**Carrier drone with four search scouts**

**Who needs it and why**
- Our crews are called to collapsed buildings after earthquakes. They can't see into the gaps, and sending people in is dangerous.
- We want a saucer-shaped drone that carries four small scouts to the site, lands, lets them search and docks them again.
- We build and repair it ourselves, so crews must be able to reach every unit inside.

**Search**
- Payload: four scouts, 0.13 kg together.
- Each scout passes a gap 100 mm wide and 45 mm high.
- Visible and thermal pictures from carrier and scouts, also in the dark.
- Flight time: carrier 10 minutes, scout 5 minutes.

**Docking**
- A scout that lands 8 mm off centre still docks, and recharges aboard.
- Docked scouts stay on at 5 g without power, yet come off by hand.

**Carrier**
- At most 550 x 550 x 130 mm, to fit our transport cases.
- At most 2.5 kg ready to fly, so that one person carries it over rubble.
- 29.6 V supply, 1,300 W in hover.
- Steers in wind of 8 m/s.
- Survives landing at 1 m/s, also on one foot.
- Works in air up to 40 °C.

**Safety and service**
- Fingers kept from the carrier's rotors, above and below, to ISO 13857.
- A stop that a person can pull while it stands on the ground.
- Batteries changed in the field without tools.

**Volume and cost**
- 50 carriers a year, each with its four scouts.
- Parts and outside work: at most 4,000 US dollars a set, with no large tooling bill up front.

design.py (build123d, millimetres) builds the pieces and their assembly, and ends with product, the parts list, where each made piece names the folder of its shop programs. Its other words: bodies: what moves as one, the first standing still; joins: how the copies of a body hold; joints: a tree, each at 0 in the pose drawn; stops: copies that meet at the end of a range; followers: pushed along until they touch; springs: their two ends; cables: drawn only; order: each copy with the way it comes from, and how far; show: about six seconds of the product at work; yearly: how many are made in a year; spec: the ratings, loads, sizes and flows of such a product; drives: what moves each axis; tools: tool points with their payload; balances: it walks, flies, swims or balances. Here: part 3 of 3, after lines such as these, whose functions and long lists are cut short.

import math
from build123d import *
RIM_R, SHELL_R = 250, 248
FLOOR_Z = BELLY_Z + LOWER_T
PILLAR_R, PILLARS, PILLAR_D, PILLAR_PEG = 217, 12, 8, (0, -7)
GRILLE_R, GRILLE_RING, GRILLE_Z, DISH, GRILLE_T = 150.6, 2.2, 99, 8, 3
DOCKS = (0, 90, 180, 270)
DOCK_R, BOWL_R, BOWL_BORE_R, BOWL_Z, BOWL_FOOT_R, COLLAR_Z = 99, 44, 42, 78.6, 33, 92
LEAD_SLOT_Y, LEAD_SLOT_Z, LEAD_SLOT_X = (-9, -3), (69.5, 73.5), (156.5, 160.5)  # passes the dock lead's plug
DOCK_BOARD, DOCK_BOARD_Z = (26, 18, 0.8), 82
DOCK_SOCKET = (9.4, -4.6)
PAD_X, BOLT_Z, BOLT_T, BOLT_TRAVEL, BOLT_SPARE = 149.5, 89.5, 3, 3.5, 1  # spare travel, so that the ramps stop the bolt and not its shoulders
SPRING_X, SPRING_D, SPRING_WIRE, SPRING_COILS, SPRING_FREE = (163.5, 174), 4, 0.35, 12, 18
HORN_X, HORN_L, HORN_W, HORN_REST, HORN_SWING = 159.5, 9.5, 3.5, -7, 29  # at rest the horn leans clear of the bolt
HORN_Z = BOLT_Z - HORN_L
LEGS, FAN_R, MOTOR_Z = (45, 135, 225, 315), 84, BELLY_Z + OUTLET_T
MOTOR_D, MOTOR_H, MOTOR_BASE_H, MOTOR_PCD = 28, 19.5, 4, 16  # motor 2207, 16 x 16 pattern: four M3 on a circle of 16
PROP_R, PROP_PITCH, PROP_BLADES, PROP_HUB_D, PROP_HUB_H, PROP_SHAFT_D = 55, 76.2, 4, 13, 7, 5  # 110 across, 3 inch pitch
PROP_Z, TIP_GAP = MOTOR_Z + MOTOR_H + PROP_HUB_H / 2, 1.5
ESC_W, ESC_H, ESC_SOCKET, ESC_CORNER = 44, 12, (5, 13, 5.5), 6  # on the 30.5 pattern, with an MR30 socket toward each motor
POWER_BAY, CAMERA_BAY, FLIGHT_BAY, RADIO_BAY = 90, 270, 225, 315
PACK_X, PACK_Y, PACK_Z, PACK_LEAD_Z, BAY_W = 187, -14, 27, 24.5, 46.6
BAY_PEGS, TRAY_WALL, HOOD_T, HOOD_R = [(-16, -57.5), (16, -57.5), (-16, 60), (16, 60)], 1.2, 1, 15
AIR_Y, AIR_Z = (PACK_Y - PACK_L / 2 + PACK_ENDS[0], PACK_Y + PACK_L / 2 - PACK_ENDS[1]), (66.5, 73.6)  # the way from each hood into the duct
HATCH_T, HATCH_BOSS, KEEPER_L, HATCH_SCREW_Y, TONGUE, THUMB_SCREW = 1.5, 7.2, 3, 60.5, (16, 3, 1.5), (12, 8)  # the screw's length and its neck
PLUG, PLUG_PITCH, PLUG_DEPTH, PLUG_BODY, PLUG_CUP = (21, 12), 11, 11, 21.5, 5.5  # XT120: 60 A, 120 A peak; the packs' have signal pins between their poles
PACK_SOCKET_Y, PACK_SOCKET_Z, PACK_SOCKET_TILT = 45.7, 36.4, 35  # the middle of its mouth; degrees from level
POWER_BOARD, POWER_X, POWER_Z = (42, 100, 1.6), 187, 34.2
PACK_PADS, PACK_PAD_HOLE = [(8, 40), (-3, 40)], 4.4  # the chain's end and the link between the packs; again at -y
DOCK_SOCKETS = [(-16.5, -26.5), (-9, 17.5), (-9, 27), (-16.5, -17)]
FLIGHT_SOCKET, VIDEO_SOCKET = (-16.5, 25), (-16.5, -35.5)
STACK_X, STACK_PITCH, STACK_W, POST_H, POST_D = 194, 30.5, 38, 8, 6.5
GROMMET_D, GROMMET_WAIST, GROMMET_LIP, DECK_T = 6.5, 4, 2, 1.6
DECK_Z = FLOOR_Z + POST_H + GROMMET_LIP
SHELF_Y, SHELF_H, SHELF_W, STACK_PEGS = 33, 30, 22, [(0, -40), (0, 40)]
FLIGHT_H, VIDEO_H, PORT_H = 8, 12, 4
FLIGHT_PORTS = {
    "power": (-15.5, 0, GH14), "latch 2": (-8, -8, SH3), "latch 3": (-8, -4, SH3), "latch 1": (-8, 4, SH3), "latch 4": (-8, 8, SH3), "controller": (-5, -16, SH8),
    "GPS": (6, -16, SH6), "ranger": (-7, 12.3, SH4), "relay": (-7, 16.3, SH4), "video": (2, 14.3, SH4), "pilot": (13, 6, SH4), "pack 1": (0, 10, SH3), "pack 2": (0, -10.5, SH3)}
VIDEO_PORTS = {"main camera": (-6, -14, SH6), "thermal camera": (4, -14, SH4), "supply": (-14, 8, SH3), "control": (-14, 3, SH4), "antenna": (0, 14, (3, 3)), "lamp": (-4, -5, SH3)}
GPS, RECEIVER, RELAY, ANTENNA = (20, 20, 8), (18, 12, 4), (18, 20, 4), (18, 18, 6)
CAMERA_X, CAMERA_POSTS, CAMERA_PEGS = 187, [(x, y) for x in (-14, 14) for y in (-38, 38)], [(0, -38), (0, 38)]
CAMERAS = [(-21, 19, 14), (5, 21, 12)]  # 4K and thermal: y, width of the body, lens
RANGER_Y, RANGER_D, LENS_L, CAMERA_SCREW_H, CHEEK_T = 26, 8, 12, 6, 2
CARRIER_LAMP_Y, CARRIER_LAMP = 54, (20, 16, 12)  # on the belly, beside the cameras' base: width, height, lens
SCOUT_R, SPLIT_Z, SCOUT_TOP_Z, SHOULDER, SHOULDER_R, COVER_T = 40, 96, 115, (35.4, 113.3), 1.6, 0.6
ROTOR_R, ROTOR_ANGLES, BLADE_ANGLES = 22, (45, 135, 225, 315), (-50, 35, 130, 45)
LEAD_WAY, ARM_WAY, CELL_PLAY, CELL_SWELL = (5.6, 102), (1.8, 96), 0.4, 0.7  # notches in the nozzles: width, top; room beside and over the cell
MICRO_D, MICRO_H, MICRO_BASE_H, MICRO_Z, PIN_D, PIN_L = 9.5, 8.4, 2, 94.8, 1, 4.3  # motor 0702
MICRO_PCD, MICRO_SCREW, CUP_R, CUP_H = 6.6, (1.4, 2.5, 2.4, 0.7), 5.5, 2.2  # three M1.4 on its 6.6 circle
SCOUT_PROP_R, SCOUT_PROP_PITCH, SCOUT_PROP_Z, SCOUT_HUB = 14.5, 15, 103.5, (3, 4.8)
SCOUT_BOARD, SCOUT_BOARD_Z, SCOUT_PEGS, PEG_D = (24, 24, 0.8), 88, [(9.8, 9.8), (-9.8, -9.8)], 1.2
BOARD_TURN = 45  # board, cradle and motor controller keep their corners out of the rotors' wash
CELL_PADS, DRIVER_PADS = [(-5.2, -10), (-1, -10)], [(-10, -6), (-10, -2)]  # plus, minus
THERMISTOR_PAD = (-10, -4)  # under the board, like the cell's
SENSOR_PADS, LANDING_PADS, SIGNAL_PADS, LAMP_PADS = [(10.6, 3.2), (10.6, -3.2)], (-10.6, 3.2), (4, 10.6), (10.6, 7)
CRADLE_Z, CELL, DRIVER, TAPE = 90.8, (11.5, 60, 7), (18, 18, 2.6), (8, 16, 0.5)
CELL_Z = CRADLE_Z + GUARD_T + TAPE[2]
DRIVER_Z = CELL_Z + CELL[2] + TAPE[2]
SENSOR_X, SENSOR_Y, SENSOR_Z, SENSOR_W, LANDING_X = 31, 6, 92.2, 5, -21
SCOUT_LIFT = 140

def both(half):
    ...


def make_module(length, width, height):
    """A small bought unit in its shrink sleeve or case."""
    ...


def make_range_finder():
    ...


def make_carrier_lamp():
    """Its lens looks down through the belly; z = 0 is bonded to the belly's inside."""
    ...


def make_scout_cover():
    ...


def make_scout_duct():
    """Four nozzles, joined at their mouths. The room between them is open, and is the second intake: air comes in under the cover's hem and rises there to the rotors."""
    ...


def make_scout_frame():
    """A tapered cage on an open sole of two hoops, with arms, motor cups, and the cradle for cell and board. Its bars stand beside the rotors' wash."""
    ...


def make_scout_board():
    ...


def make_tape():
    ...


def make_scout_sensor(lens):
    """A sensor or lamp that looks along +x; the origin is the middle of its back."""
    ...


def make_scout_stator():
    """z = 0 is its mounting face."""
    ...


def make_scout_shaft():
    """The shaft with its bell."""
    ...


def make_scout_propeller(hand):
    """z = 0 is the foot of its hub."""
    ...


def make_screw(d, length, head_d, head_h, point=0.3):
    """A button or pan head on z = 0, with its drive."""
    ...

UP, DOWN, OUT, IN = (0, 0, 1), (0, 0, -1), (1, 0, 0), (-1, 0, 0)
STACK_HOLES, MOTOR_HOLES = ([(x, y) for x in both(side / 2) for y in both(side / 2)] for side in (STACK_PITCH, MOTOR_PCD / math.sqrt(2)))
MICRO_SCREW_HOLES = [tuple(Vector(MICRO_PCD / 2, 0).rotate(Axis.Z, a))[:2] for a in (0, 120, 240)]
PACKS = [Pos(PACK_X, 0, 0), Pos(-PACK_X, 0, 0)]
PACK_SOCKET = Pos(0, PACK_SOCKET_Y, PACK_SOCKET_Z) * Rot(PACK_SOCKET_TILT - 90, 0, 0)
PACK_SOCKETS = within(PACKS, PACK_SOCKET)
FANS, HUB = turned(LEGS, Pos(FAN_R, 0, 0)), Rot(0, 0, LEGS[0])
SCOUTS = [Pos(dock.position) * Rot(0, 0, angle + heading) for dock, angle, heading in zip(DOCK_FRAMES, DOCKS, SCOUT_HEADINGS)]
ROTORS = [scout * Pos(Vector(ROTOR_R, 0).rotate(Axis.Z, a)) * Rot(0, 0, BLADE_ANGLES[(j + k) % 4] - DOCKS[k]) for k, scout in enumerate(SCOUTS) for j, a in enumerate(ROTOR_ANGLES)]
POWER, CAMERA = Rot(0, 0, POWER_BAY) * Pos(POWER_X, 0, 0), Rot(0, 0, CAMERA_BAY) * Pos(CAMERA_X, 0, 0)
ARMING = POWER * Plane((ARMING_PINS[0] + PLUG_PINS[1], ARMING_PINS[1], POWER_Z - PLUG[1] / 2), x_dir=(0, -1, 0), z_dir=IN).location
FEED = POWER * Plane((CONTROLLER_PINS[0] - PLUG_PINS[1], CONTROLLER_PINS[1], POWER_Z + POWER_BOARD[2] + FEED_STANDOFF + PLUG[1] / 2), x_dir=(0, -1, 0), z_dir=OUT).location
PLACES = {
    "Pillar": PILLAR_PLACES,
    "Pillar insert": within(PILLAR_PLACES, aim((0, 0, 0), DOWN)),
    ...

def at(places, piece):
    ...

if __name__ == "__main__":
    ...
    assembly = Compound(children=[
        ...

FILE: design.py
        CAMERA * Pos(0, RANGER_Y, DECK_Z + DECK_T) * make_range_finder(),  # Range finder-1
        CAMERA * Pos(0, CARRIER_LAMP_Y, FLOOR_Z) * make_carrier_lamp(),  # Carrier lamp-1
        *at("Camera screw", make_screw(2, 5, 4, 1.6)),  # Camera screw
        *at(SCOUTS, make_scout_cover()),  # Scout cover
        *at(SCOUTS, make_scout_frame()),  # Scout frame
        *at(SCOUTS, make_scout_duct()),  # Scout duct
        *at("Scout board", make_scout_board()),  # Scout board
        *at("Scout tape", make_tape()),  # Scout tape
        *at("Scout cell", make_module(*CELL)),  # Scout cell
        *at("Scout camera", make_scout_sensor(3.6)),  # Scout camera
        *at("Scout thermal array", make_scout_sensor(4.7)),  # Scout thermal array
        *at("Scout lamp", make_scout_sensor(4)),  # Scout lamp
        *at("Scout landing camera", make_scout_sensor(3.6)),  # Scout landing camera
        *at("Scout motor controller", make_module(*DRIVER)),  # Scout motor controller
        *at("Scout motor", make_scout_stator()),  # Scout motor
        *at("Scout motor", make_scout_shaft()),  # Scout motor shaft
        *at("Scout motor screw", make_screw(*MICRO_SCREW, 0.15)),  # Scout motor screw
        *at("Scout propeller A", make_scout_propeller(-1)),  # Scout propeller A
        *at("Scout propeller B", make_scout_propeller(1)),  # Scout propeller B
    ])

# ================================================================ The product

RED, BLACK = "#f2493c paint", "#232326 plastic"


def made(name, material, finish, **more):
    return {name: {"folder": name.lower().replace(" ", "_"), "material": material, "finish": finish, **more}}


def bought(name, sold_as, finish=None, grams=None, **more):
    return {name: {"bought": sold_as, **({"finish": finish, "grams": grams} if finish else {}), **more}}


def thread(male, d, pitch, start, end):
    return {"male": male, "d": d, "pitch": pitch, "from": list(start), "to": list(end)}


def named(piece, *numbers):
    """Copies of a piece by their numbers; without numbers, all of them."""
    return [f"{piece}-{n}" for n in numbers or range(1, len(PLACES[piece]) + 1)]


def share(piece, k, count):
    """The count copies that belong to unit k."""
    return named(piece, *range((k - 1) * count + 1, k * count + 1))


def point(place, x=0, y=0, z=0):
    return [round(v, 3) for v in (place * Pos(x, y, z)).position]


def way(place, direction=UP):
    return [round(v, 5) for v in (place * Pos(direction)).position - place.position]


FOUR, SCOUT_SENSORS = (1, 2, 3, 4), ("camera", "thermal array", "lamp", "landing camera")
TRAYS = {1: "Right battery tray-1", 2: "Left battery tray-1"}
DOCK_TURNS, LEG_TURNS = ({k: Rot(0, 0, a) for k, a in zip(FOUR, angles)} for angles in (DOCKS, LEGS))
PROPELLER_OF = {n: f"Scout propeller {'BA'[n % 2]}-{(n + 1) // 2}" for n in range(1, len(ROTORS) + 1)}
MAIN_PROPELLER = {k: f"Propeller {'BA'[k % 2]}-{(k + 1) // 2}" for k in FOUR}

MAIN_MOTOR = "brushless outrunner motor 2207, 1750 rpm/V, 29.6 V 520 W, 900 W peak, two ball bearings, knurled M5 propeller seat"
LATCH_SERVO = "4 g micro servo 5 V, 0.06 N m, with its horn"
SCOUT_MOTOR = "brushless outrunner motor 0702, 36000 rpm/V, 3.8 V 11 W, 17 W peak, sleeve bearings"
BOARD_SOCKET = "XT120 right-angle board socket, 60 A, 120 A peak"
pieces = {
    **made("Upper shell", "ABS", RED), **made("Lower shell", "ABS", BLACK), **made("Bumper", "rubber EPDM", "black rubber"), **made("Shroud", "PC", "clear"),
    **made("Rib", "ABS", BLACK), **made("Ledge", "ABS", RED), **made("Top grille", "PA12", "#2c2b30 paint"), **made("Scout cover", "resin", RED),
    **made("Intake guard", "resin", "clear"), **made("Scout duct", "resin", BLACK),
    **made("Latch bolt", "acetal (POM)", BLACK), **made("Latch claw", "acetal (POM)", BLACK), **made("Latch spring", "stainless steel 304", "stainless steel"),
    **made("Power board", "FR4", "green"), **made("Dock board", "FR4", "black"), **made("Scout board", "FR4", "black"),
    **bought("Motor stator", MAIN_MOTOR, "dark grey paint", 19, threads=[thread(False, 3, 0.5, (x, y, 0), (x, y, MOTOR_BASE_H)) for x, y in MOTOR_HOLES]),
    **bought("Motor bell", MAIN_MOTOR, "black paint", 11, threads=[thread(True, 5, 0.8, (0, 0, MOTOR_H + PROP_HUB_H - 2), (0, 0, MOTOR_H + PROP_HUB_H + 7))]),
    **bought("Propeller A", "propeller 110 x 76, four blades, clockwise, polycarbonate, for 40,000 rpm", BLACK, 4.7),
    **bought("Propeller B", "propeller 110 x 76, four blades, anticlockwise, polycarbonate, for 40,000 rpm", BLACK, 4.7),
    **bought("Motor controller", "four-channel brushless motor controller 8S, 4 x 45 A, in a sealed finned case, 30.5 pattern, with current telemetry, and limits of current and speed for each channel", "black anodised aluminium", 30,
             threads=[thread(False, 3, 0.5, (x, y, 0), (x, y, 6.5)) for x, y in STACK_HOLES]),
    **bought("Spider tube", "carbon fibre tube 10 x 8 x 148", "black plastic", 6.4),
    **bought("Latch servo", LATCH_SERVO, "#2a4a9a plastic", 3.8), **bought("Latch horn", LATCH_SERVO, "white plastic", 0.2),
    **bought("Spring pin", "spring contact pin 2 x 5.9, gold plated, stroke 1.4, 0.15 N, 1 A", "brass", 0.05),
    **bought("Battery pack", "lithium polymer battery 4S 14.8 V 3000 mAh 45C, 135 A continuous, with lead, thermistor, balancer and charge protection", "#3a3f4a plastic", 285),
    **bought("Pack pad", "self-adhesive foam pad 6 x 54 x 7", "dark grey foam", 0.3, material="foam"),
    **bought("Foot", "self-adhesive buffer of microcellular polyurethane foam 25 x 25", "black foam", 5, material="foam"),
    **bought("Pack plug", "XT120 plug with signal pins on the pack's lead, 60 A, 120 A peak", "yellow plastic", 7),
    **bought("Pack socket", "XT120 panel socket with signal pins, 60 A, 120 A peak", "yellow plastic", 9),
    **bought("Controller plug", "XT120 plug on the motor controller's lead, 60 A, 120 A peak", "yellow plastic", 7),
    **bought("Controller socket", BOARD_SOCKET, "yellow plastic", 8), **bought("Arming socket", BOARD_SOCKET, "yellow plastic", 8),
    **bought("Arming plug", "anti-spark XT120 arming plug, bridged, 60 A, 120 A peak", "red plastic", 11),
    **bought("Hatch screw", "captive knurled thumb screw M3 x 12, aluminium", "black anodised aluminium", 1.3, threads=[thread(True, 3, 0.5, (0, 0, -THUMB_SCREW[1]), (0, 0, -THUMB_SCREW[0]))]),
    **bought("Flight controller", "flight controller 29.6 V 1 W, own 5 V 2 A converter, separate servo rail, 30.5 pattern, gyro, accelerometer, barometer, 8 outputs, 2 thermistor inputs", "#1c1c40 plastic", 11),
    **bought("GPS receiver", "GPS receiver 5 V with patch antenna and compass", "#d8cdb8 plastic", 8),
    **bought("Pilot receiver", "2.4 GHz control receiver 5 V with antenna", "black plastic", 1.5),
    **bought("Video unit", "4K recorder and video transmitter 29.6 V 4 W, 30.5 pattern, with 5 V 1.5 A for cameras and a switched lamp", "aluminium", 22),
    **bought("Video antenna", "5.8 GHz patch antenna", "white plastic", 3),
    **bought("Relay radio", "2.4 GHz relay radio module 5 V with antenna", "green plastic", 3),
    **{name: bought(name, sold_as, "black plastic", grams, threads=[thread(False, 2, 0.4, (s * w / 2, 0, CAMERA_SCREW_H), (s * (w / 2 - 4), 0, CAMERA_SCREW_H)) for s in (-1, 1)])[name]
       for (name, sold_as, grams), (_, w, _) in zip((("Main camera", "4K camera module 5 V 1 W", 10), ("Thermal camera", "infrared thermal camera 256 x 192, 5 V 0.5 W", 14)), CAMERAS)},
    **bought("Range finder", "laser range finder 5 V, 8 m", "black plastic", 2),
    **bought("Carrier lamp", "white LED lamp 5 V 3 W, 300 lm in a 60 degree beam, in a finned case", "black anodised aluminium", 14),
    **bought("Grommet", "silicone damping grommet M3, for a 4 mm hole", "blue rubber", 0.12, material="silicone"),
    **bought("Guard shoe", "silicone end cap 4 x 8", "black rubber", 0.2, material="silicone"),
    **bought("Scout cell", "lithium polymer cell 3.7 V 350 mAh 75C with protection circuit and thermistor", "black plastic", 8.7),
    **bought("Scout motor controller", "four-channel brushless motor controller 1S, 4 x 5 A, with plugs", "black plastic", 1.2),
    **bought("Scout landing camera", "miniature serial camera 3.3 V with optical flow, sees infrared", "black plastic", 0.2),
    **bought("Scout camera", "miniature serial camera 3.3 V", "black plastic", 0.2), **bought("Scout thermal array", "thermopile array 8 x 8, 3.3 V", "stainless steel", 0.3),
    **bought("Scout lamp", "white LED lamp 3.3 V 0.2 W, with resistor and lens", "white plastic", 0.15),
    **bought("Scout tape", "double-sided foam tape 8 x 16 x 0.5", "dark grey foam", 0.02, material="foam"),
    **bought("Scout motor", SCOUT_MOTOR, "blackened steel", 0.9, threads=[thread(False, MICRO_SCREW[0], 0.3, (x, y, 0), (x, y, MICRO_BASE_H)) for x, y in MICRO_SCREW_HOLES]),
    **bought("Scout motor shaft", SCOUT_MOTOR, "blackened steel", 0.6),
    **bought("Scout motor screw", "pan head screw M1.4 x 2.5", "blackened steel", 0.04, threads=[thread(True, MICRO_SCREW[0], 0.3, (0, 0, 0), (0, 0, -MICRO_SCREW[1]))]),
    **bought("Scout propeller A", "propeller 29 x 15 clockwise, for a 1 mm shaft", "white plastic", 0.07, material="PP"),
    **bought("Scout propeller B", "propeller 29 x 15 anticlockwise, for a 1 mm shaft", "white plastic", 0.07, material="PP"),
}
for name in ("Duct", "Lower grille", "Pillar", "Latch housing", "Motor mount", "Motor hub", "Leg", "Right battery tray", "Left battery tray", "Hatch", "Power tray", "Stack tray",
             "Camera base", "Camera bracket", "Scout frame"):
    pieces |= made(name, "PA12", BLACK)
# Machine screws carry a nylon locking patch
for size, names in {
    "INSERT M3x4": ("Pillar insert", "Dock insert", "Leg insert", "Mount insert", "Hatch insert", "Power board insert"), "INSERT M3x3": ("Hatch keeper",),
    "ISO7380 M3x5": ("Power board screw",), "ISO7380 M3x6": ("Shell screw", "Dock screw", "Motor screw"), "ISO7380 M3x8": ("Mount screw",), "ISO7380 M3x10": ("Hub screw", "Leg screw"),
    "ISO7045 M2x5": ("Camera screw",), "ISO7040 M5": ("Propeller nut",), "TAPPING 1.7x5": ("Latch servo screw", "Dock board screw"),
    "TAPPING 2.2x6.5": ("Latch screw", "Shroud screw", "Guard screw"), "TAPPING 2.9x9.5": ("Pack socket screw", "Leg clamp screw"), "TAPPING 2.9x13": ("Grommet screw",),
}.items():
    for name in names:
        pieces |= bought(name, size)

# ---- Bodies, joints and drives
bodies, joints, drives, stops, followers, springs = {"frame": ["Duct-1"]}, [], [], [], [], []


def driven(name, on, copies, place, axis, by, rated, peak, speed, **more):
    """A body on a hinge that a motor turns; torques in N m, speed in degrees a second."""
    bodies[name] = copies
    joints.append({"name": name, "type": "hinge", "on": on, "moves": name, "at": point(place), "axis": axis, **more})
    drives.append({"joint": name, "by": by, "rated": rated, "peak": peak, "speed": speed})


# Lift. The top grille passes little air, so the rotors are of low pitch and turn fast, and the shroud's nozzles speed that air up.
#   The rotors are as large as the duct takes, and the packs are pouch cells, which sag little at the controller's limit.
# Cooling. The suction under the top grille draws air through each hatch, round the pack and into the duct. The flight controller reads both packs' thermistors, and lands at 60 C.
# Steering. The rotors' speeds give pitch and roll, and their torques give yaw.
# A scout draws air through its windows, and from under its hem, up between its ducts. The vanes straighten the jets, which leave below the hem and so are not drawn in again.
for k in FOUR:
    dock, scout = DOCK_TURNS[k], f"scout {k}"
    driven(f"rotor {k}", "frame", [f"Motor bell-{k}", MAIN_PROPELLER[k], f"Propeller nut-{k}"], FANS[k - 1] * Pos(0, 0, PROP_Z), list(DOWN if k % 2 else UP),
           [f"Motor stator-{k}", f"Motor bell-{k}"], 0.11, 0.19, 225000)
    driven(f"latch servo {k}", "frame", [f"Latch horn-{k}"], dock * Pos(HORN_X, 0, HORN_Z), way(dock, (0, 1, 0)),
           [f"Latch servo-{k}", f"Latch horn-{k}"], 0.025, 0.06, 600, range=[0, HORN_SWING])
    bodies[f"latch {k}"] = [f"Latch bolt-{k}", f"Latch claw-{k}"]
    joints.append({"name": f"latch {k}", "type": "slide", "on": "frame", "moves": f"latch {k}", "at": point(dock, PAD_X, 0, BOLT_Z), "axis": way(dock, OUT), "range": [0, BOLT_TRAVEL]})
    # the ramps catch a sole that stands 1.7 high, where the pins lift it 0.7; with the spring's 1.7 N they draw it down with 0.6 N or more,
    # and at a friction of 0.15 to 0.3 on ramps and back they hold it against seven times its weight, and let it go to a hand's pull of 3 to 6 N
    # the claw has 0.3 of play in its bolt and moves with it
    followers.append({"joint": f"latch {k}", "between": [f"Latch bolt-{k}", f"Latch horn-{k}"], "toward": -1})
    stops.append({"joint": f"latch {k}", "at": 0, "between": [f"Latch claw-{k}", f"Scout frame-{k}"]})
    springs.append({"copy": f"Latch spring-{k}", "from": [f"latch {k}", point(dock, SPRING_X[0], 0, BOLT_Z)], "to": ["frame", point(dock, SPRING_X[1], 0, BOLT_Z)]})
    bodies[scout] = [f"Scout {p}-{k}" for p in ("frame", "cover", "duct", "board", "cell", "motor controller", *SCOUT_SENSORS)]
    bodies[scout] += share("Scout tape", k, 2) + share("Scout motor", k, 4) + share("Scout motor screw", k, 12)
    joints.append({"name": f"{scout} lift", "type": "slide", "on": "frame", "moves": scout, "at": point(dock, DOCK_R, 0, SPLIT_Z), "axis": list(UP), "range": [0, SCOUT_LIFT],
                   "comes_out": True, "holds_by": "load", "after": {f"latch servo {k}": HORN_SWING}})
    stops.append({"joint": f"{scout} lift", "at": 0, "between": [f"Scout frame-{k}", "Top grille-1"]})
    for j in FOUR:
        n = 4 * (k - 1) + j
        driven(f"{scout} rotor {j}", scout, [f"Scout motor shaft-{n}", PROPELLER_OF[n]], ROTORS[n - 1] * Pos(0, 0, SCOUT_PROP_Z), list(DOWN if j % 2 else UP),
               [f"Scout motor-{n}", f"Scout motor shaft-{n}"], 0.0006, 0.001, 522000)

# ---- Joins
joins = [
    *[[c, "Upper shell-1", "glue"] for c in named("Pillar")], *[[c, "Duct-1", "glue"] for c in named("Rib")],
    *[[i, p, "press"] for i, p in zip(named("Pillar insert"), named("Pillar"))], *[[c, "Duct-1", "press"] for c in named("Dock insert") + named("Leg insert")],
    *[[c, "Power tray-1", "press"] for c in named("Power board insert")], *[[c, "Lower grille-1", "press"] for c in named("Mount insert")],
    *[[c, "Lower shell-1", "glue"] for c in (*TRAYS.values(), *named("Stack tray"), "Power tray-1", "Camera base-1", "Carrier lamp-1")],
    ["Ledge-1", "Duct-1", "glue"], ["Range finder-1", "Camera bracket-1", "glue"],
    *[[f"{c} socket-1", "Power board-1", "solder"] for c in ("Arming", "Controller")], *[[f"{c} plug-1", f"{c} socket-1", "press"] for c in ("Arming", "Controller")],
    ["GPS receiver-1", "Stack tray-1", "glue"], ["Pilot receiver-1", "Stack tray-1", "glue"], ["Relay radio-1", "Stack tray-2", "glue"], ["Video antenna-1", "Stack tray-2", "glue"],
]
for k in (1, 2):
    joins += [[f"Hatch insert-{k}", TRAYS[k], "press"], [f"Hatch keeper-{k}", f"Hatch-{k}", "press"], [f"Pack plug-{k}", f"Pack socket-{k}", "press"],
              *[[c, f"Hatch-{k}", "glue"] for c in share("Pack pad", k, 2)]]
for k in FOUR:
    joins += [
        [f"Spider tube-{k}", f"Leg-{k}", "clamp"], [f"Spider tube-{k}", "Motor hub-1", "glue"], [f"Foot-{k}", f"Leg-{k}", "glue"], [f"Guard shoe-{k}", f"Intake guard-{k}", "press"],
        *[[c, f"Dock board-{k}", "solder"] for c in share("Spring pin", k, 3)], [f"Scout cover-{k}", f"Scout frame-{k}", "snap"],
        *[[f"Scout {p}-{k}", f"Scout frame-{k}", "glue"] for p in ("duct", "board", *SCOUT_SENSORS)],
        *[[tape, f"Scout {p}-{k}", "glue"] for tape, pair in zip(share("Scout tape", k, 2), (("frame", "cell"), ("cell", "motor controller"))) for p in pair],
    ]
joins += [[c, f"Scout motor shaft-{n}", "press"] for n, c in PROPELLER_OF.items()]

# ---- Order of assembly


def put(copies, direction=None, travel=30, **more):
    return {"put": [copies] if isinstance(copies, str) else copies, **({"from": list(direction), "travel": travel} if direction else {}), **more}

def drive_in(copies, travel=15):
    """Fasteners, each along its own axis; those that point the same way share a step."""
    steps = {}
    for copy in copies:
        piece, _, n = copy.rpartition("-")
        steps.setdefault(tuple(round(v, 4) + 0.0 for v in way(PLACES[piece][int(n) - 1])), []).append(copy)
    return [put(same, direction, travel) for direction, same in steps.items()]


def unit(name, steps, direction, travel, **more):
    return [{"group": name, "steps": steps}, put("@" + name, direction, travel, **more)]


def leg_steps(k):
    outward = way(LEG_TURNS[k], OUT)
    return [put(f"Spider tube-{k}", outward, 35), *unit(f"leg {k}", [put(f"Leg-{k}"), put(f"Foot-{k}", DOWN)], outward, 25)]


def motor_steps(k):
    return [put([f"Motor stator-{k}", f"Motor bell-{k}"], UP), *drive_in(share("Motor screw", k, 4), 20)]


def mount_steps(k):
    return [put(f"Motor mount-{k}", DOWN), *drive_in(share("Mount screw", k, 2))]


def rotor_steps(k):
    """A propeller is wider than its nozzle, and goes into its bore from above."""
    return [put(MAIN_PROPELLER[k], UP, 60), put(f"Propeller nut-{k}", UP)]


def latch_steps(k):
    return [*unit(f"latch unit {k}", [
        put(f"Latch housing-{k}"), put(f"Latch spring-{k}", way(DOCK_TURNS[k], IN)), put(f"Latch bolt-{k}", way(DOCK_TURNS[k], IN)),
        put([f"Latch servo-{k}", f"Latch horn-{k}"], DOWN), *drive_in(share("Latch servo screw", k, 2)),
    ], way(DOCK_TURNS[k], OUT), 25), *drive_in(share("Latch screw", k, 2), 35)]


def damped(name, board, k, extra=()):
    """A board or bracket on four grommets."""
    return [*unit(name, [put(board), *extra, *drive_in(share("Grommet", k, 4), 8)], UP, 40), *drive_in(share("Grommet screw", k, 4))]


def drawn_back(k):
    return {f"Latch {p}-{k}": way(DOCK_TURNS[k], (BOLT_TRAVEL, 0, 0)) for p in ("bolt", "claw")}


def dock_steps(k):
    return [put(f"Latch claw-{k}", way(DOCK_TURNS[k], OUT), 95), *unit(f"charger {k}", [put(f"Dock board-{k}"), put(share("Spring pin", k, 3), UP)], UP, 30)]


def scout_steps(k):
    rotors, tapes = range(4 * k - 3, 4 * k + 1), share("Scout tape", k, 2)
    return unit(f"scout unit {k}", [
        put(f"Scout frame-{k}"), put(f"Scout board-{k}", DOWN), *[put([f"Scout motor-{n}", f"Scout motor shaft-{n}"], UP) for n in rotors],
        *drive_in(share("Scout motor screw", k, 12), 20), *[put(c, UP) for c in (tapes[0], f"Scout cell-{k}", tapes[1], f"Scout motor controller-{k}")],
        put(f"Scout landing camera-{k}", DOWN), put([f"Scout {p}-{k}" for p in SCOUT_SENSORS[:3]], UP),
        put(f"Scout duct-{k}", UP), put([PROPELLER_OF[n] for n in rotors], UP), put(f"Scout cover-{k}", UP),
    ], UP, 40, aside=drawn_back(k))


def tray_steps(k):
    return unit(f"battery bay {k}", [
        put(TRAYS[k]), *drive_in([f"Hatch insert-{k}"]), put(f"Pack socket-{k}", way(PACK_SOCKET, DOWN), 40), *drive_in(share("Pack socket screw", k, 2), 30),
    ], UP, 70)


def pack_steps(k):
    """The pack is laid in first, as its lead is short, and then plugged in through the gap at its end."""
    hatch = unit(f"hatch {k}", [put(f"Hatch-{k}"), *drive_in([f"Hatch keeper-{k}"]), put(share("Pack pad", k, 2), UP)], None, 0, path=[[0, TONGUE[1] + 0.5, 0], [0, 0, -20]])
    return [put(f"Battery pack-{k}", DOWN, 50), put(f"Pack plug-{k}", path=[way(PACK_SOCKET, (0, 0, -PLUG_DEPTH - 0.3)), [0, 0, -20]]), *hatch, *drive_in([f"Hatch screw-{k}"])]


def each(steps, units=FOUR):
    return [step for k in units for step in steps(k)]


order = [
    # the hub's bonds cure, and the legs' clamps are drawn shut, once the legs are screwed to the duct
    put("Motor hub-1"), *each(leg_steps),
    *unit("motor deck", [put("Lower grille-1"), *drive_in(named("Mount insert")), *each(motor_steps)], UP, 50),
    put("Motor controller-1", UP, 40), *drive_in(named("Hub screw")), *each(mount_steps),
    put("Lower shell-1", UP, 70), *each(tray_steps, (1, 2)),
    *unit("core", [
        put("Duct-1"), *drive_in(named("Dock insert") + named("Leg insert")), put("Shroud-1", DOWN, 45), *drive_in(named("Shroud screw", *FOUR), 40),
        *[put(f"Rib-{k}", way(place, OUT), 20) for k, place in enumerate(PLACES["Rib"], 1)], put("Ledge-1", UP),
    ], UP, 50),
    *drive_in(named("Leg screw") + named("Leg clamp screw")), *drive_in(named("Shroud screw", 5, 6)), *each(rotor_steps),
    *unit("power base", [put("Power tray-1"), *drive_in(named("Power board insert"))], UP, 70), put(["Camera base-1", "Carrier lamp-1", *named("Stack tray")], UP, 70),
    # the pack sockets' leads go through the ribs, and are soldered to the power board before it is screwed down
    *unit("power unit", [put("Power board-1"), put("Arming socket-1", DOWN), put("Controller socket-1", UP)], UP, 70), *drive_in(named("Power board screw")),
    put("Controller plug-1", path=[way(FEED, (0, 0, -PLUG_DEPTH - 1)), [0, 0, 25], [0, 25, 0], [0, 0, 50]]),
    *damped("flight unit", "Flight controller-1", 1), *damped("video stack", "Video unit-1", 2),
    *damped("camera unit", "Camera bracket-1", 3, [put(["Main camera-1", "Thermal camera-1", "Range finder-1"], UP), *drive_in(named("Camera screw"))]),
    put(["GPS receiver-1", "Pilot receiver-1", "Relay radio-1", "Video antenna-1"], UP, 70),
    *each(latch_steps), *each(lambda k: unit(f"cage {k}", [put(f"Intake guard-{k}"), put(f"Guard shoe-{k}", DOWN)], UP, 60)), *drive_in(named("Guard screw"), 25),
    *unit("deck", [put("Top grille-1"), *each(dock_steps), *drive_in(named("Dock board screw"))], UP, 60),
    *drive_in(named("Dock screw"), 25),
    # the harness is plugged in while the bays are open
    *each(lambda k: unit(f"post {k}", [put(f"Pillar-{k}"), *drive_in([f"Pillar insert-{k}"])], UP, 50), range(1, PILLARS + 1)), *drive_in(named("Shell screw")),
    # the upper shell is bonded onto the pillars where they stand; for service it lifts off with them
    put("Bumper-1", UP, 60), put("Upper shell-1", UP, 80),
    *each(scout_steps), *each(pack_steps, (1, 2)), put("Arming plug-1", way(ARMING, DOWN), 40),
]



def moves(pattern, *values):
    return {pattern.format(k): v for k, v in zip(FOUR, values * 4)}


def main_rotors(*turns):
    return moves("rotor {}", *[360 * n for n in turns])


def scout_rotors(turns):
    return {f"scout {k} rotor {j}": 360 * turns for k in FOUR for j in FOUR}


show = [
    {"move": main_rotors(2, 2, 1.5, 1.5), "seconds": 0.8, "steady": True},
    {"move": main_rotors(4, 3.5, 3, 3.5), "seconds": 0.8, "steady": True},
    {"move": main_rotors(5), "seconds": 0.6},
    {"move": moves("latch servo {}", HORN_SWING) | scout_rotors(1), "seconds": 0.5},
    {"move": moves("scout {} lift", SCOUT_LIFT, 100, 120, 80) | scout_rotors(6), "seconds": 1.4},
    {"move": moves("scout {} lift", 90, SCOUT_LIFT, 80, 120) | scout_rotors(9), "seconds": 0.8},
    {"move": moves("scout {} lift", 0) | scout_rotors(13), "seconds": 1.2},
    {"move": moves("latch servo {}", 0), "seconds": 0.4},
]

# ---- Wiring. The harness runs round the duct through the ribs, its leads at different heights where they run side by side

LANE_R, BEND, THIN, SIGNAL_LEAD, HEAVY, MOTOR_LEAD = 154.5, 3.3, 1.6, 2.2, 4.5, 3.9  # BEND in diameters; 12 AWG; three cores of 20 AWG
LANES = {
    "video supply": 46, "controller": 68.5, "ranger": 66.5, "latch 3": 56.5, "latch 4": 56.5, "latch 1": 60.5, "pack 1": 54.5, "pack 2": 54.5,
    "relay": 62.5, "latch 2": 58.7, "video": 64.5, "power": 62, "dock 1": 52, "dock 2": 57, "dock 3": 50, "dock 4": 50,
}
POWER_TOP, LEAD_Y, LEAD_Z = POWER_Z + POWER_BOARD[2], sum(LEAD_SLOT_Y) / 2, sum(LEAD_SLOT_Z) / 2
ESC_CORNER_R, ESC_LEAD_Z = ESC_W / math.sqrt(2) - ESC_CORNER / 2, MOTOR_Z + 3.2
RED_WIRE, BLACK_WIRE = "red rubber", "black rubber"


def lead(d, corners, finish=BLACK_WIRE, body="frame"):
    """A cable through the corners, each rounded."""
    runs = [b - a for a, b in zip(corners, corners[1:])]
    turns = [0, *[a.get_angle(b) for a, b in zip(runs, runs[1:])], 0]
    least = [BEND * d * math.tan(math.radians(turn / 2)) for turn in turns]
    room = [run.length / (a + b or 1) for run, a, b in zip(runs, least, least[1:])]
    taken = [t * min(room[k - 1:k + 1]) if 0 < turn < 20 else t for k, (t, turn) in enumerate(zip(least, turns))]
    through = []
    for start, run, a, b in zip(corners, runs, taken, taken[1:]):
        for along in (a, run.length - b) if run.length - a - b > d / 4 else (a if a else 0,) if b else (run.length,):
            through.append([body, [round(v, 3) for v in start + run.normalized() * along], [round(v, 4) for v in run.normalized()]])
    return {"d": d, "finish": finish, "through": through}


def bay(angle, *points):
    """Points of a bay: outward, along and up."""
    return [Vector(p).rotate(Axis.Z, angle) for p in points]


def lane(z, start, end, r=LANE_R):
    """Round the duct from one angle to another."""
    steps = math.ceil(abs(end - start) / 15)
    return [Vector(r, 0, z).rotate(Axis.Z, start + (end - start) * k / steps) for k in range(steps + 1)]


def down_to(angle, x, y, z, socket_z):
    return bay(angle, (x, y, z), (x, y, socket_z))


def to_power(pad, z):
    return down_to(POWER_BAY, POWER_X + pad[0], pad[1], z, POWER_TOP)


def to_video(port, z):
    return down_to(RADIO_BAY, STACK_X + VIDEO_PORTS[port][0], VIDEO_PORTS[port][1], z, DECK_Z + VIDEO_H)


def to_flight(port, z):
    return down_to(FLIGHT_BAY, STACK_X + FLIGHT_PORTS[port][0], FLIGHT_PORTS[port][1], z, DECK_Z + FLIGHT_H)


def abreast(angle, y):
    """The angle at which the harness passes a bay's y."""
    return angle + math.degrees(math.asin(y / LANE_R))


def signal(port, start, joins_at, d=THIN):
    """From its start into the harness, and round to the flight controller."""
    return lead(d, start + lane(LANES[port], joins_at, abreast(FLIGHT_BAY, FLIGHT_PORTS[port][1])) + to_flight(port, LANES[port]))


def pack_leads(k, side):
    """From pack k back under its cells to its plug, and from its socket to the power board; its thermistor's cores go on to the flight controller."""
    socket, rise, lane_z = PACK_SOCKETS[k - 1], math.sin(math.radians(PACK_SOCKET_TILT)), 56.2
    front, back = PLUG_DEPTH - PLUG_BODY, PLUG_BODY

    def on_axis(x, along):
        return (socket * Pos(x, 0, along)).position

    for x, d, cup, finish in ((-PLUG_PITCH / 2, HEAVY, PLUG_CUP, RED_WIRE), (PLUG_PITCH / 2, HEAVY, PLUG_CUP, BLACK_WIRE), (0, THIN, 0, BLACK_WIRE)):
        board = (PACKS[k - 1] * Pos(x, AIR_Y[0], PACK_LEAD_Z)).position
        yield lead(d, [on_axis(x, front - cup), on_axis(x, (PACK_LEAD_Z - PACK_SOCKET_Z) / rise), board], finish)
        if cup:
            pad, r = (PACK_PADS[0], 195) if x * side < 0 else (PACK_PADS[1], 185)
            out = [on_axis(x, back + cup), on_axis(x, (lane_z - PACK_SOCKET_Z) / rise)]
            yield lead(d, out + lane(lane_z, POWER_BAY + side * 58, POWER_BAY + side * 25, r) + to_power((pad[0], side * pad[1]), lane_z), finish)
    port, start = f"pack {k}", 360 + 18 if k == 1 else 180 - 18
    turn = on_axis(0, back + 5)
    over = [on_axis(0, back), turn, turn + Vector(0, 0, 12), Vector(-side * 162, turn.Y, turn.Z + 12)]
    yield signal(port, over, start)


def controller_leads():
    """The supply runs to the rear and the signal lead to the front, on the lower grille between the rotors."""
    cup = (FEED * Pos(0, 0, PLUG_DEPTH - PLUG_BODY - PLUG_CUP)).position
    for pole, finish in ((1, RED_WIRE), (-1, BLACK_WIRE)):
        near, apart = pole * (HEAVY / 2 + 0.1), pole * PLUG_PITCH / 2
        yield lead(HEAVY, bay(POWER_BAY, (ESC_CORNER_R, near, ESC_LEAD_Z), (115, near, ESC_LEAD_Z), (150, apart, cup.Z - 2), (cup.Y, apart, cup.Z)), finish)
    z = LANES["controller"]
    yield signal("controller", bay(CAMERA_BAY, (ESC_CORNER_R, 0, ESC_LEAD_Z), (164, 0, ESC_LEAD_Z), (164, 0, z)), CAMERA_BAY - 9, SIGNAL_LEAD)


def motor_lead(k):
    """Above its tube, from the motor's base to its MR30 socket."""
    return lead(MOTOR_LEAD, bay(LEGS[k - 1], (FAN_R - MOTOR_D / 2, 0, MOTOR_Z + 2.1), (50, 0, MOTOR_Z + 2.1), (ESC_W / 2 + ESC_SOCKET[0], 0, ESC_LEAD_Z)))


def servo_lead(k):
    """Out of the servo's foot, past the air box, and down into the harness."""
    dock, latch = DOCKS[k - 1] or 360, f"latch {k}"
    x, y = (151, 49) if dock == 180 else (158, 31)
    down = bay(dock, (HORN_X, 22, HORN_Z), (x, y, HORN_Z), (x, y, LANES[latch]))
    return signal(latch, down, abreast(dock, y) + math.copysign(4 if dock == 180 else 8, FLIGHT_BAY - dock))


def dock_lead(k):
    """Down between two fins, under the bowl, out through the duct, and down outside the harness."""
    dock, z, (x, y), socket, top = DOCKS[k - 1], LANES[f"dock {k}"], DOCK_SOCKET, DOCK_SOCKETS[k - 1], DOCK_BOARD_Z + DOCK_BOARD[2] + 1.4
    drop, leaves = 164 if dock == POWER_BAY else sum(LEAD_SLOT_X) / 2, abreast(POWER_BAY, socket[1] + math.copysign(8, socket[1]))
    out = bay(dock, (DOCK_R + x + 3, y, top), (DOCK_R + 20, LEAD_Y, top), (DOCK_R + 20, LEAD_Y, LEAD_Z), (drop, LEAD_Y, LEAD_Z), (drop, LEAD_Y, z))
    if dock != POWER_BAY:
        out += lane(z, dock - 10 if dock == 180 else -(-dock % 360) + 6, leaves)
    return lead(THIN, out + to_power(socket, z))


def sensor_leads():
    top, shelf, pad = DECK_Z + DECK_T, FLOOR_Z + SHELF_H, FLOOR_Z + TRAY_WALL
    for (y, _, _), port, z in zip(CAMERAS, ("main camera", "thermal camera"), (60, 65)):
        yield lead(THIN, down_to(CAMERA_BAY, CAMERA_X, y, z, top + 2 * CAMERA_SCREW_H)[::-1] + bay(CAMERA_BAY, (168, 45, z)) + bay(RADIO_BAY, (174, VIDEO_PORTS[port][1], z)) + to_video(port, z))
    yield signal("ranger", down_to(CAMERA_BAY, CAMERA_X, RANGER_Y, LANES["ranger"], top + 6)[::-1], abreast(CAMERA_BAY, RANGER_Y))
    yield lead(THIN, down_to(CAMERA_BAY, CAMERA_X, CARRIER_LAMP_Y, 57.5, FLOOR_Z + CARRIER_LAMP[1])[::-1] + bay(RADIO_BAY, (174, VIDEO_PORTS["lamp"][1], 57.5)) + to_video("lamp", 57.5))
    yield signal("relay", bay(RADIO_BAY, (STACK_X - RELAY[0] / 2, -SHELF_Y, LANES["relay"])), abreast(RADIO_BAY, -SHELF_Y))
    yield signal("video", to_video("control", LANES["video"])[::-1], abreast(RADIO_BAY, VIDEO_PORTS["control"][1]))
    yield lead(THIN, down_to(RADIO_BAY, STACK_X, SHELF_Y, 60, pad + ANTENNA[2])[::-1] + to_video("antenna", 60))
    yield lead(THIN, down_to(FLIGHT_BAY, STACK_X + 5, SHELF_Y, 54, pad + RECEIVER[2])[::-1] + to_flight("pilot", 54))
    yield lead(THIN, bay(FLIGHT_BAY, (STACK_X + FLIGHT_PORTS["GPS"][0], GPS[1] / 2 - SHELF_Y, shelf + 3)) + to_flight("GPS", shelf + 3))


def video_supply():
    z, y = LANES["video supply"], VIDEO_PORTS["supply"][1]
    return lead(THIN, to_power(VIDEO_SOCKET, z)[::-1] + lane(z, POWER_BAY - 19, RADIO_BAY - 350) + bay(RADIO_BAY, (166, y, z), (166, y, 60)) + to_video("supply", 60), RED_WIRE)


def scout_leads(k):
    """They keep to the shadows of the arms, where the nozzles are notched, and to the gaps between the rotors."""
    def wire(d, finish, points):
        return lead(d, [(SCOUTS[k - 1] * Pos(p)).position for p in points], finish, f"scout {k}")

    top, under, half = SCOUT_BOARD_Z + SCOUT_BOARD[2] + 0.8, SCOUT_BOARD_Z - 0.7, DRIVER[0] / 2
    cell_z, driver_z, loop = CELL_Z + CELL[2] - 1.5, DRIVER_Z + DRIVER[2] / 2, -CELL[1] / 2 - 4.6
    for x, pad, (u, v), exit_v, finish in zip((0, 1.5), CELL_PADS, DRIVER_PADS, both(LEAD_WAY[0] / 2 - 0.9), (RED_WIRE, BLACK_WIRE)):
        yield wire(1.3, finish, bay(0, (x, -CELL[1] / 2, cell_z), (x, loop, cell_z), (x, loop, under), (x, -19 - x, under)) + bay(BOARD_TURN, (*pad, under)))
        yield wire(1.3, finish, bay(BOARD_TURN, (-half, exit_v, driver_z), (u - 5.5, exit_v, driver_z), (u - 5.5, exit_v, top), (u, v, top)))
    # the cell's thermistor, whose other end is on minus
    x, z = -1.3, under + 0.25
    yield wire(0.8, BLACK_WIRE, bay(0, (x, -CELL[1] / 2, cell_z), (x, loop, cell_z), (x, loop, z), (x, -19, z)) + bay(BOARD_TURN, (*THERMISTOR_PAD, z)))
    for angle in ROTOR_ANGLES:
        for y, z in ((-0.45, 0.4), (0.45, 0.4), (0, -0.4)):
            yield wire(0.8, BLACK_WIRE, bay(angle, (ROTOR_R - MICRO_D / 2, y, MICRO_Z + 1.1 + z), (half, y, driver_z + z)))
    x, y = SIGNAL_PADS
    yield wire(0.8, BLACK_WIRE, bay(BOARD_TURN, (x - 2, half, driver_z), (x - 2, y + 3.5, driver_z), (x - 2, y + 3.5, top), (x, y, top - 0.4)))
    for side, (x, y), reach in zip((0, -1, 1), (*SENSOR_PADS, LAMP_PADS), (13.6, 12.6, 14.6)):
        out = bay(0, (SENSOR_X, side * SENSOR_Y, SENSOR_Z), (25, side, SENSOR_Z - 1), (19, side, top))
        yield wire(0.8, BLACK_WIRE, out + bay(BOARD_TURN, (reach, y - 2, top), (x, y, top - 0.4)))
    yield wire(0.8, BLACK_WIRE, bay(0, (LANDING_X + SENSOR_W / 2, -1.5, top)) + bay(BOARD_TURN, (-13, LANDING_PADS[1] + 3, top), (*LANDING_PADS, top - 0.4)))


# Rails
#   Pack, 29.6 V, 32 to 47 A in hover with the sag, 120 A for seconds: two 14.8 V packs in series, so that neither can charge the other, each by two 12 AWG leads to the power board.
#   Armed: all of it passes the arming plug, whose resistor charges the capacitors as it goes in. It is main switch and stop, and pulls outward under the rear rim
#     while the craft stands, 90 from the outlet. The pilot's kill command stops the rotors in flight.
#   Motors, 4 x 30 A peak: from Armed by two 12 AWG leads to the 4 x 45 A motor controller, which holds each channel to 30 A and 37,500 rpm, and so their sum to 120 A.
#   Flight, 29.6 V, 0.17 A, on a 1 A fuse from Armed: by the 14-core lead to the flight controller, whose own converter feeds radios, GPS and range finder with 5 V, 0.6 A.
#   Payload, 29.6 V, 0.8 A, on a 2 A fuse from Armed: by the red thin lead to the video unit, which feeds both cameras with 5 V, and the carrier's lamp in flight only; and to the board's converter.
#   5 V, 3 A, from the board's converter, for nothing that the flight needs: by two cores of the 14-core lead to the servo rail, 4 x 0.35 A peak;
#     by the dock leads, each on a resettable fuse, to chargers and beacons, 4 x 0.22 A.
#   Scout, 3.7 V, 6 A in hover, 13 A peak: its own cell, charged at 4.2 V, 0.2 A through the spring pins; 3.3 V, 0.5 A from a step-up and a regulator, down to 2.4 V at the cell.
#     A switch on the board stops charging above 45 C, by a comparator on the cell's thermistor; the processor reads it too, and lands the scout at 60 C.
#     The processor switches the motor controller, the sensors and both lamps off and sleeps while it is docked; a slide switch under the board turns the scout off for storage.
# Drivers and inputs
#   Main motors: a channel of the motor controller each, by three 20 AWG cores and an MR30 plug; it senses back-EMF and brakes electrically.
#   Motor controller: four outputs and the current input of the flight controller, by the 8-core lead. Latch servos: four outputs, by a three-core lead each.
#   GPS, pilot receiver, relay radio, range finder, video unit: its serial ports, by a lead each.
#   Both packs' voltages and the docks' presence pins: its inputs, by the 14-core lead. The packs' thermistors: two more, by their plugs' signal pins and a two-core lead each.
#   Scout motors: a channel of the scout's motor controller each, by three cores in a bundle; both cameras: the processor's serial ports; thermal array: its I2C port.
#   The search lamp beside the camera, by two cores, and the floor lamp under the board: the sensors' switched rail.
#   A scout holds its height by the range sensor under its board, and its place by the landing camera, which also finds the two infrared lamps of a dock.
cables = [
    *pack_leads(1, -1), *pack_leads(2, 1), *controller_leads(), *map(motor_lead, FOUR), *map(servo_lead, FOUR), *map(dock_lead, FOUR),
    *sensor_leads(), video_supply(), *each(scout_leads), signal("power", to_power(FLIGHT_SOCKET, LANES["power"])[::-1], POWER_BAY + 16, 3),
]

product = {
    "name": "Earthquake rescue mothership with four scouts",
    "yearly": 50,
    "pieces": pieces, "bodies": bodies, "joins": joins, "joints": joints, "stops": stops, "followers": followers, "springs": springs,
    "drives": drives, "cables": cables, "order": order, "show": show, "balances": True,
    "tools": [{"on": "Top grille-1", "at": [0, 0, GRILLE_Z - DISH], "payload_kg": 0.13}],  # the payload is the four scouts, taken at one point
    "spec": {
        "size": [2 * RIM_R, 2 * RIM_R, SCOUT_TOP_Z],
        "grams": 1900,
        "volts": 29.6, "watts": 1300,  # in hover
        "loads": [{"on": f"Motor stator-{k}", "newtons": 20, "way": list(UP)} for k in FOUR],  # on the blades at full speed; the grilles take some of it back
    },
}
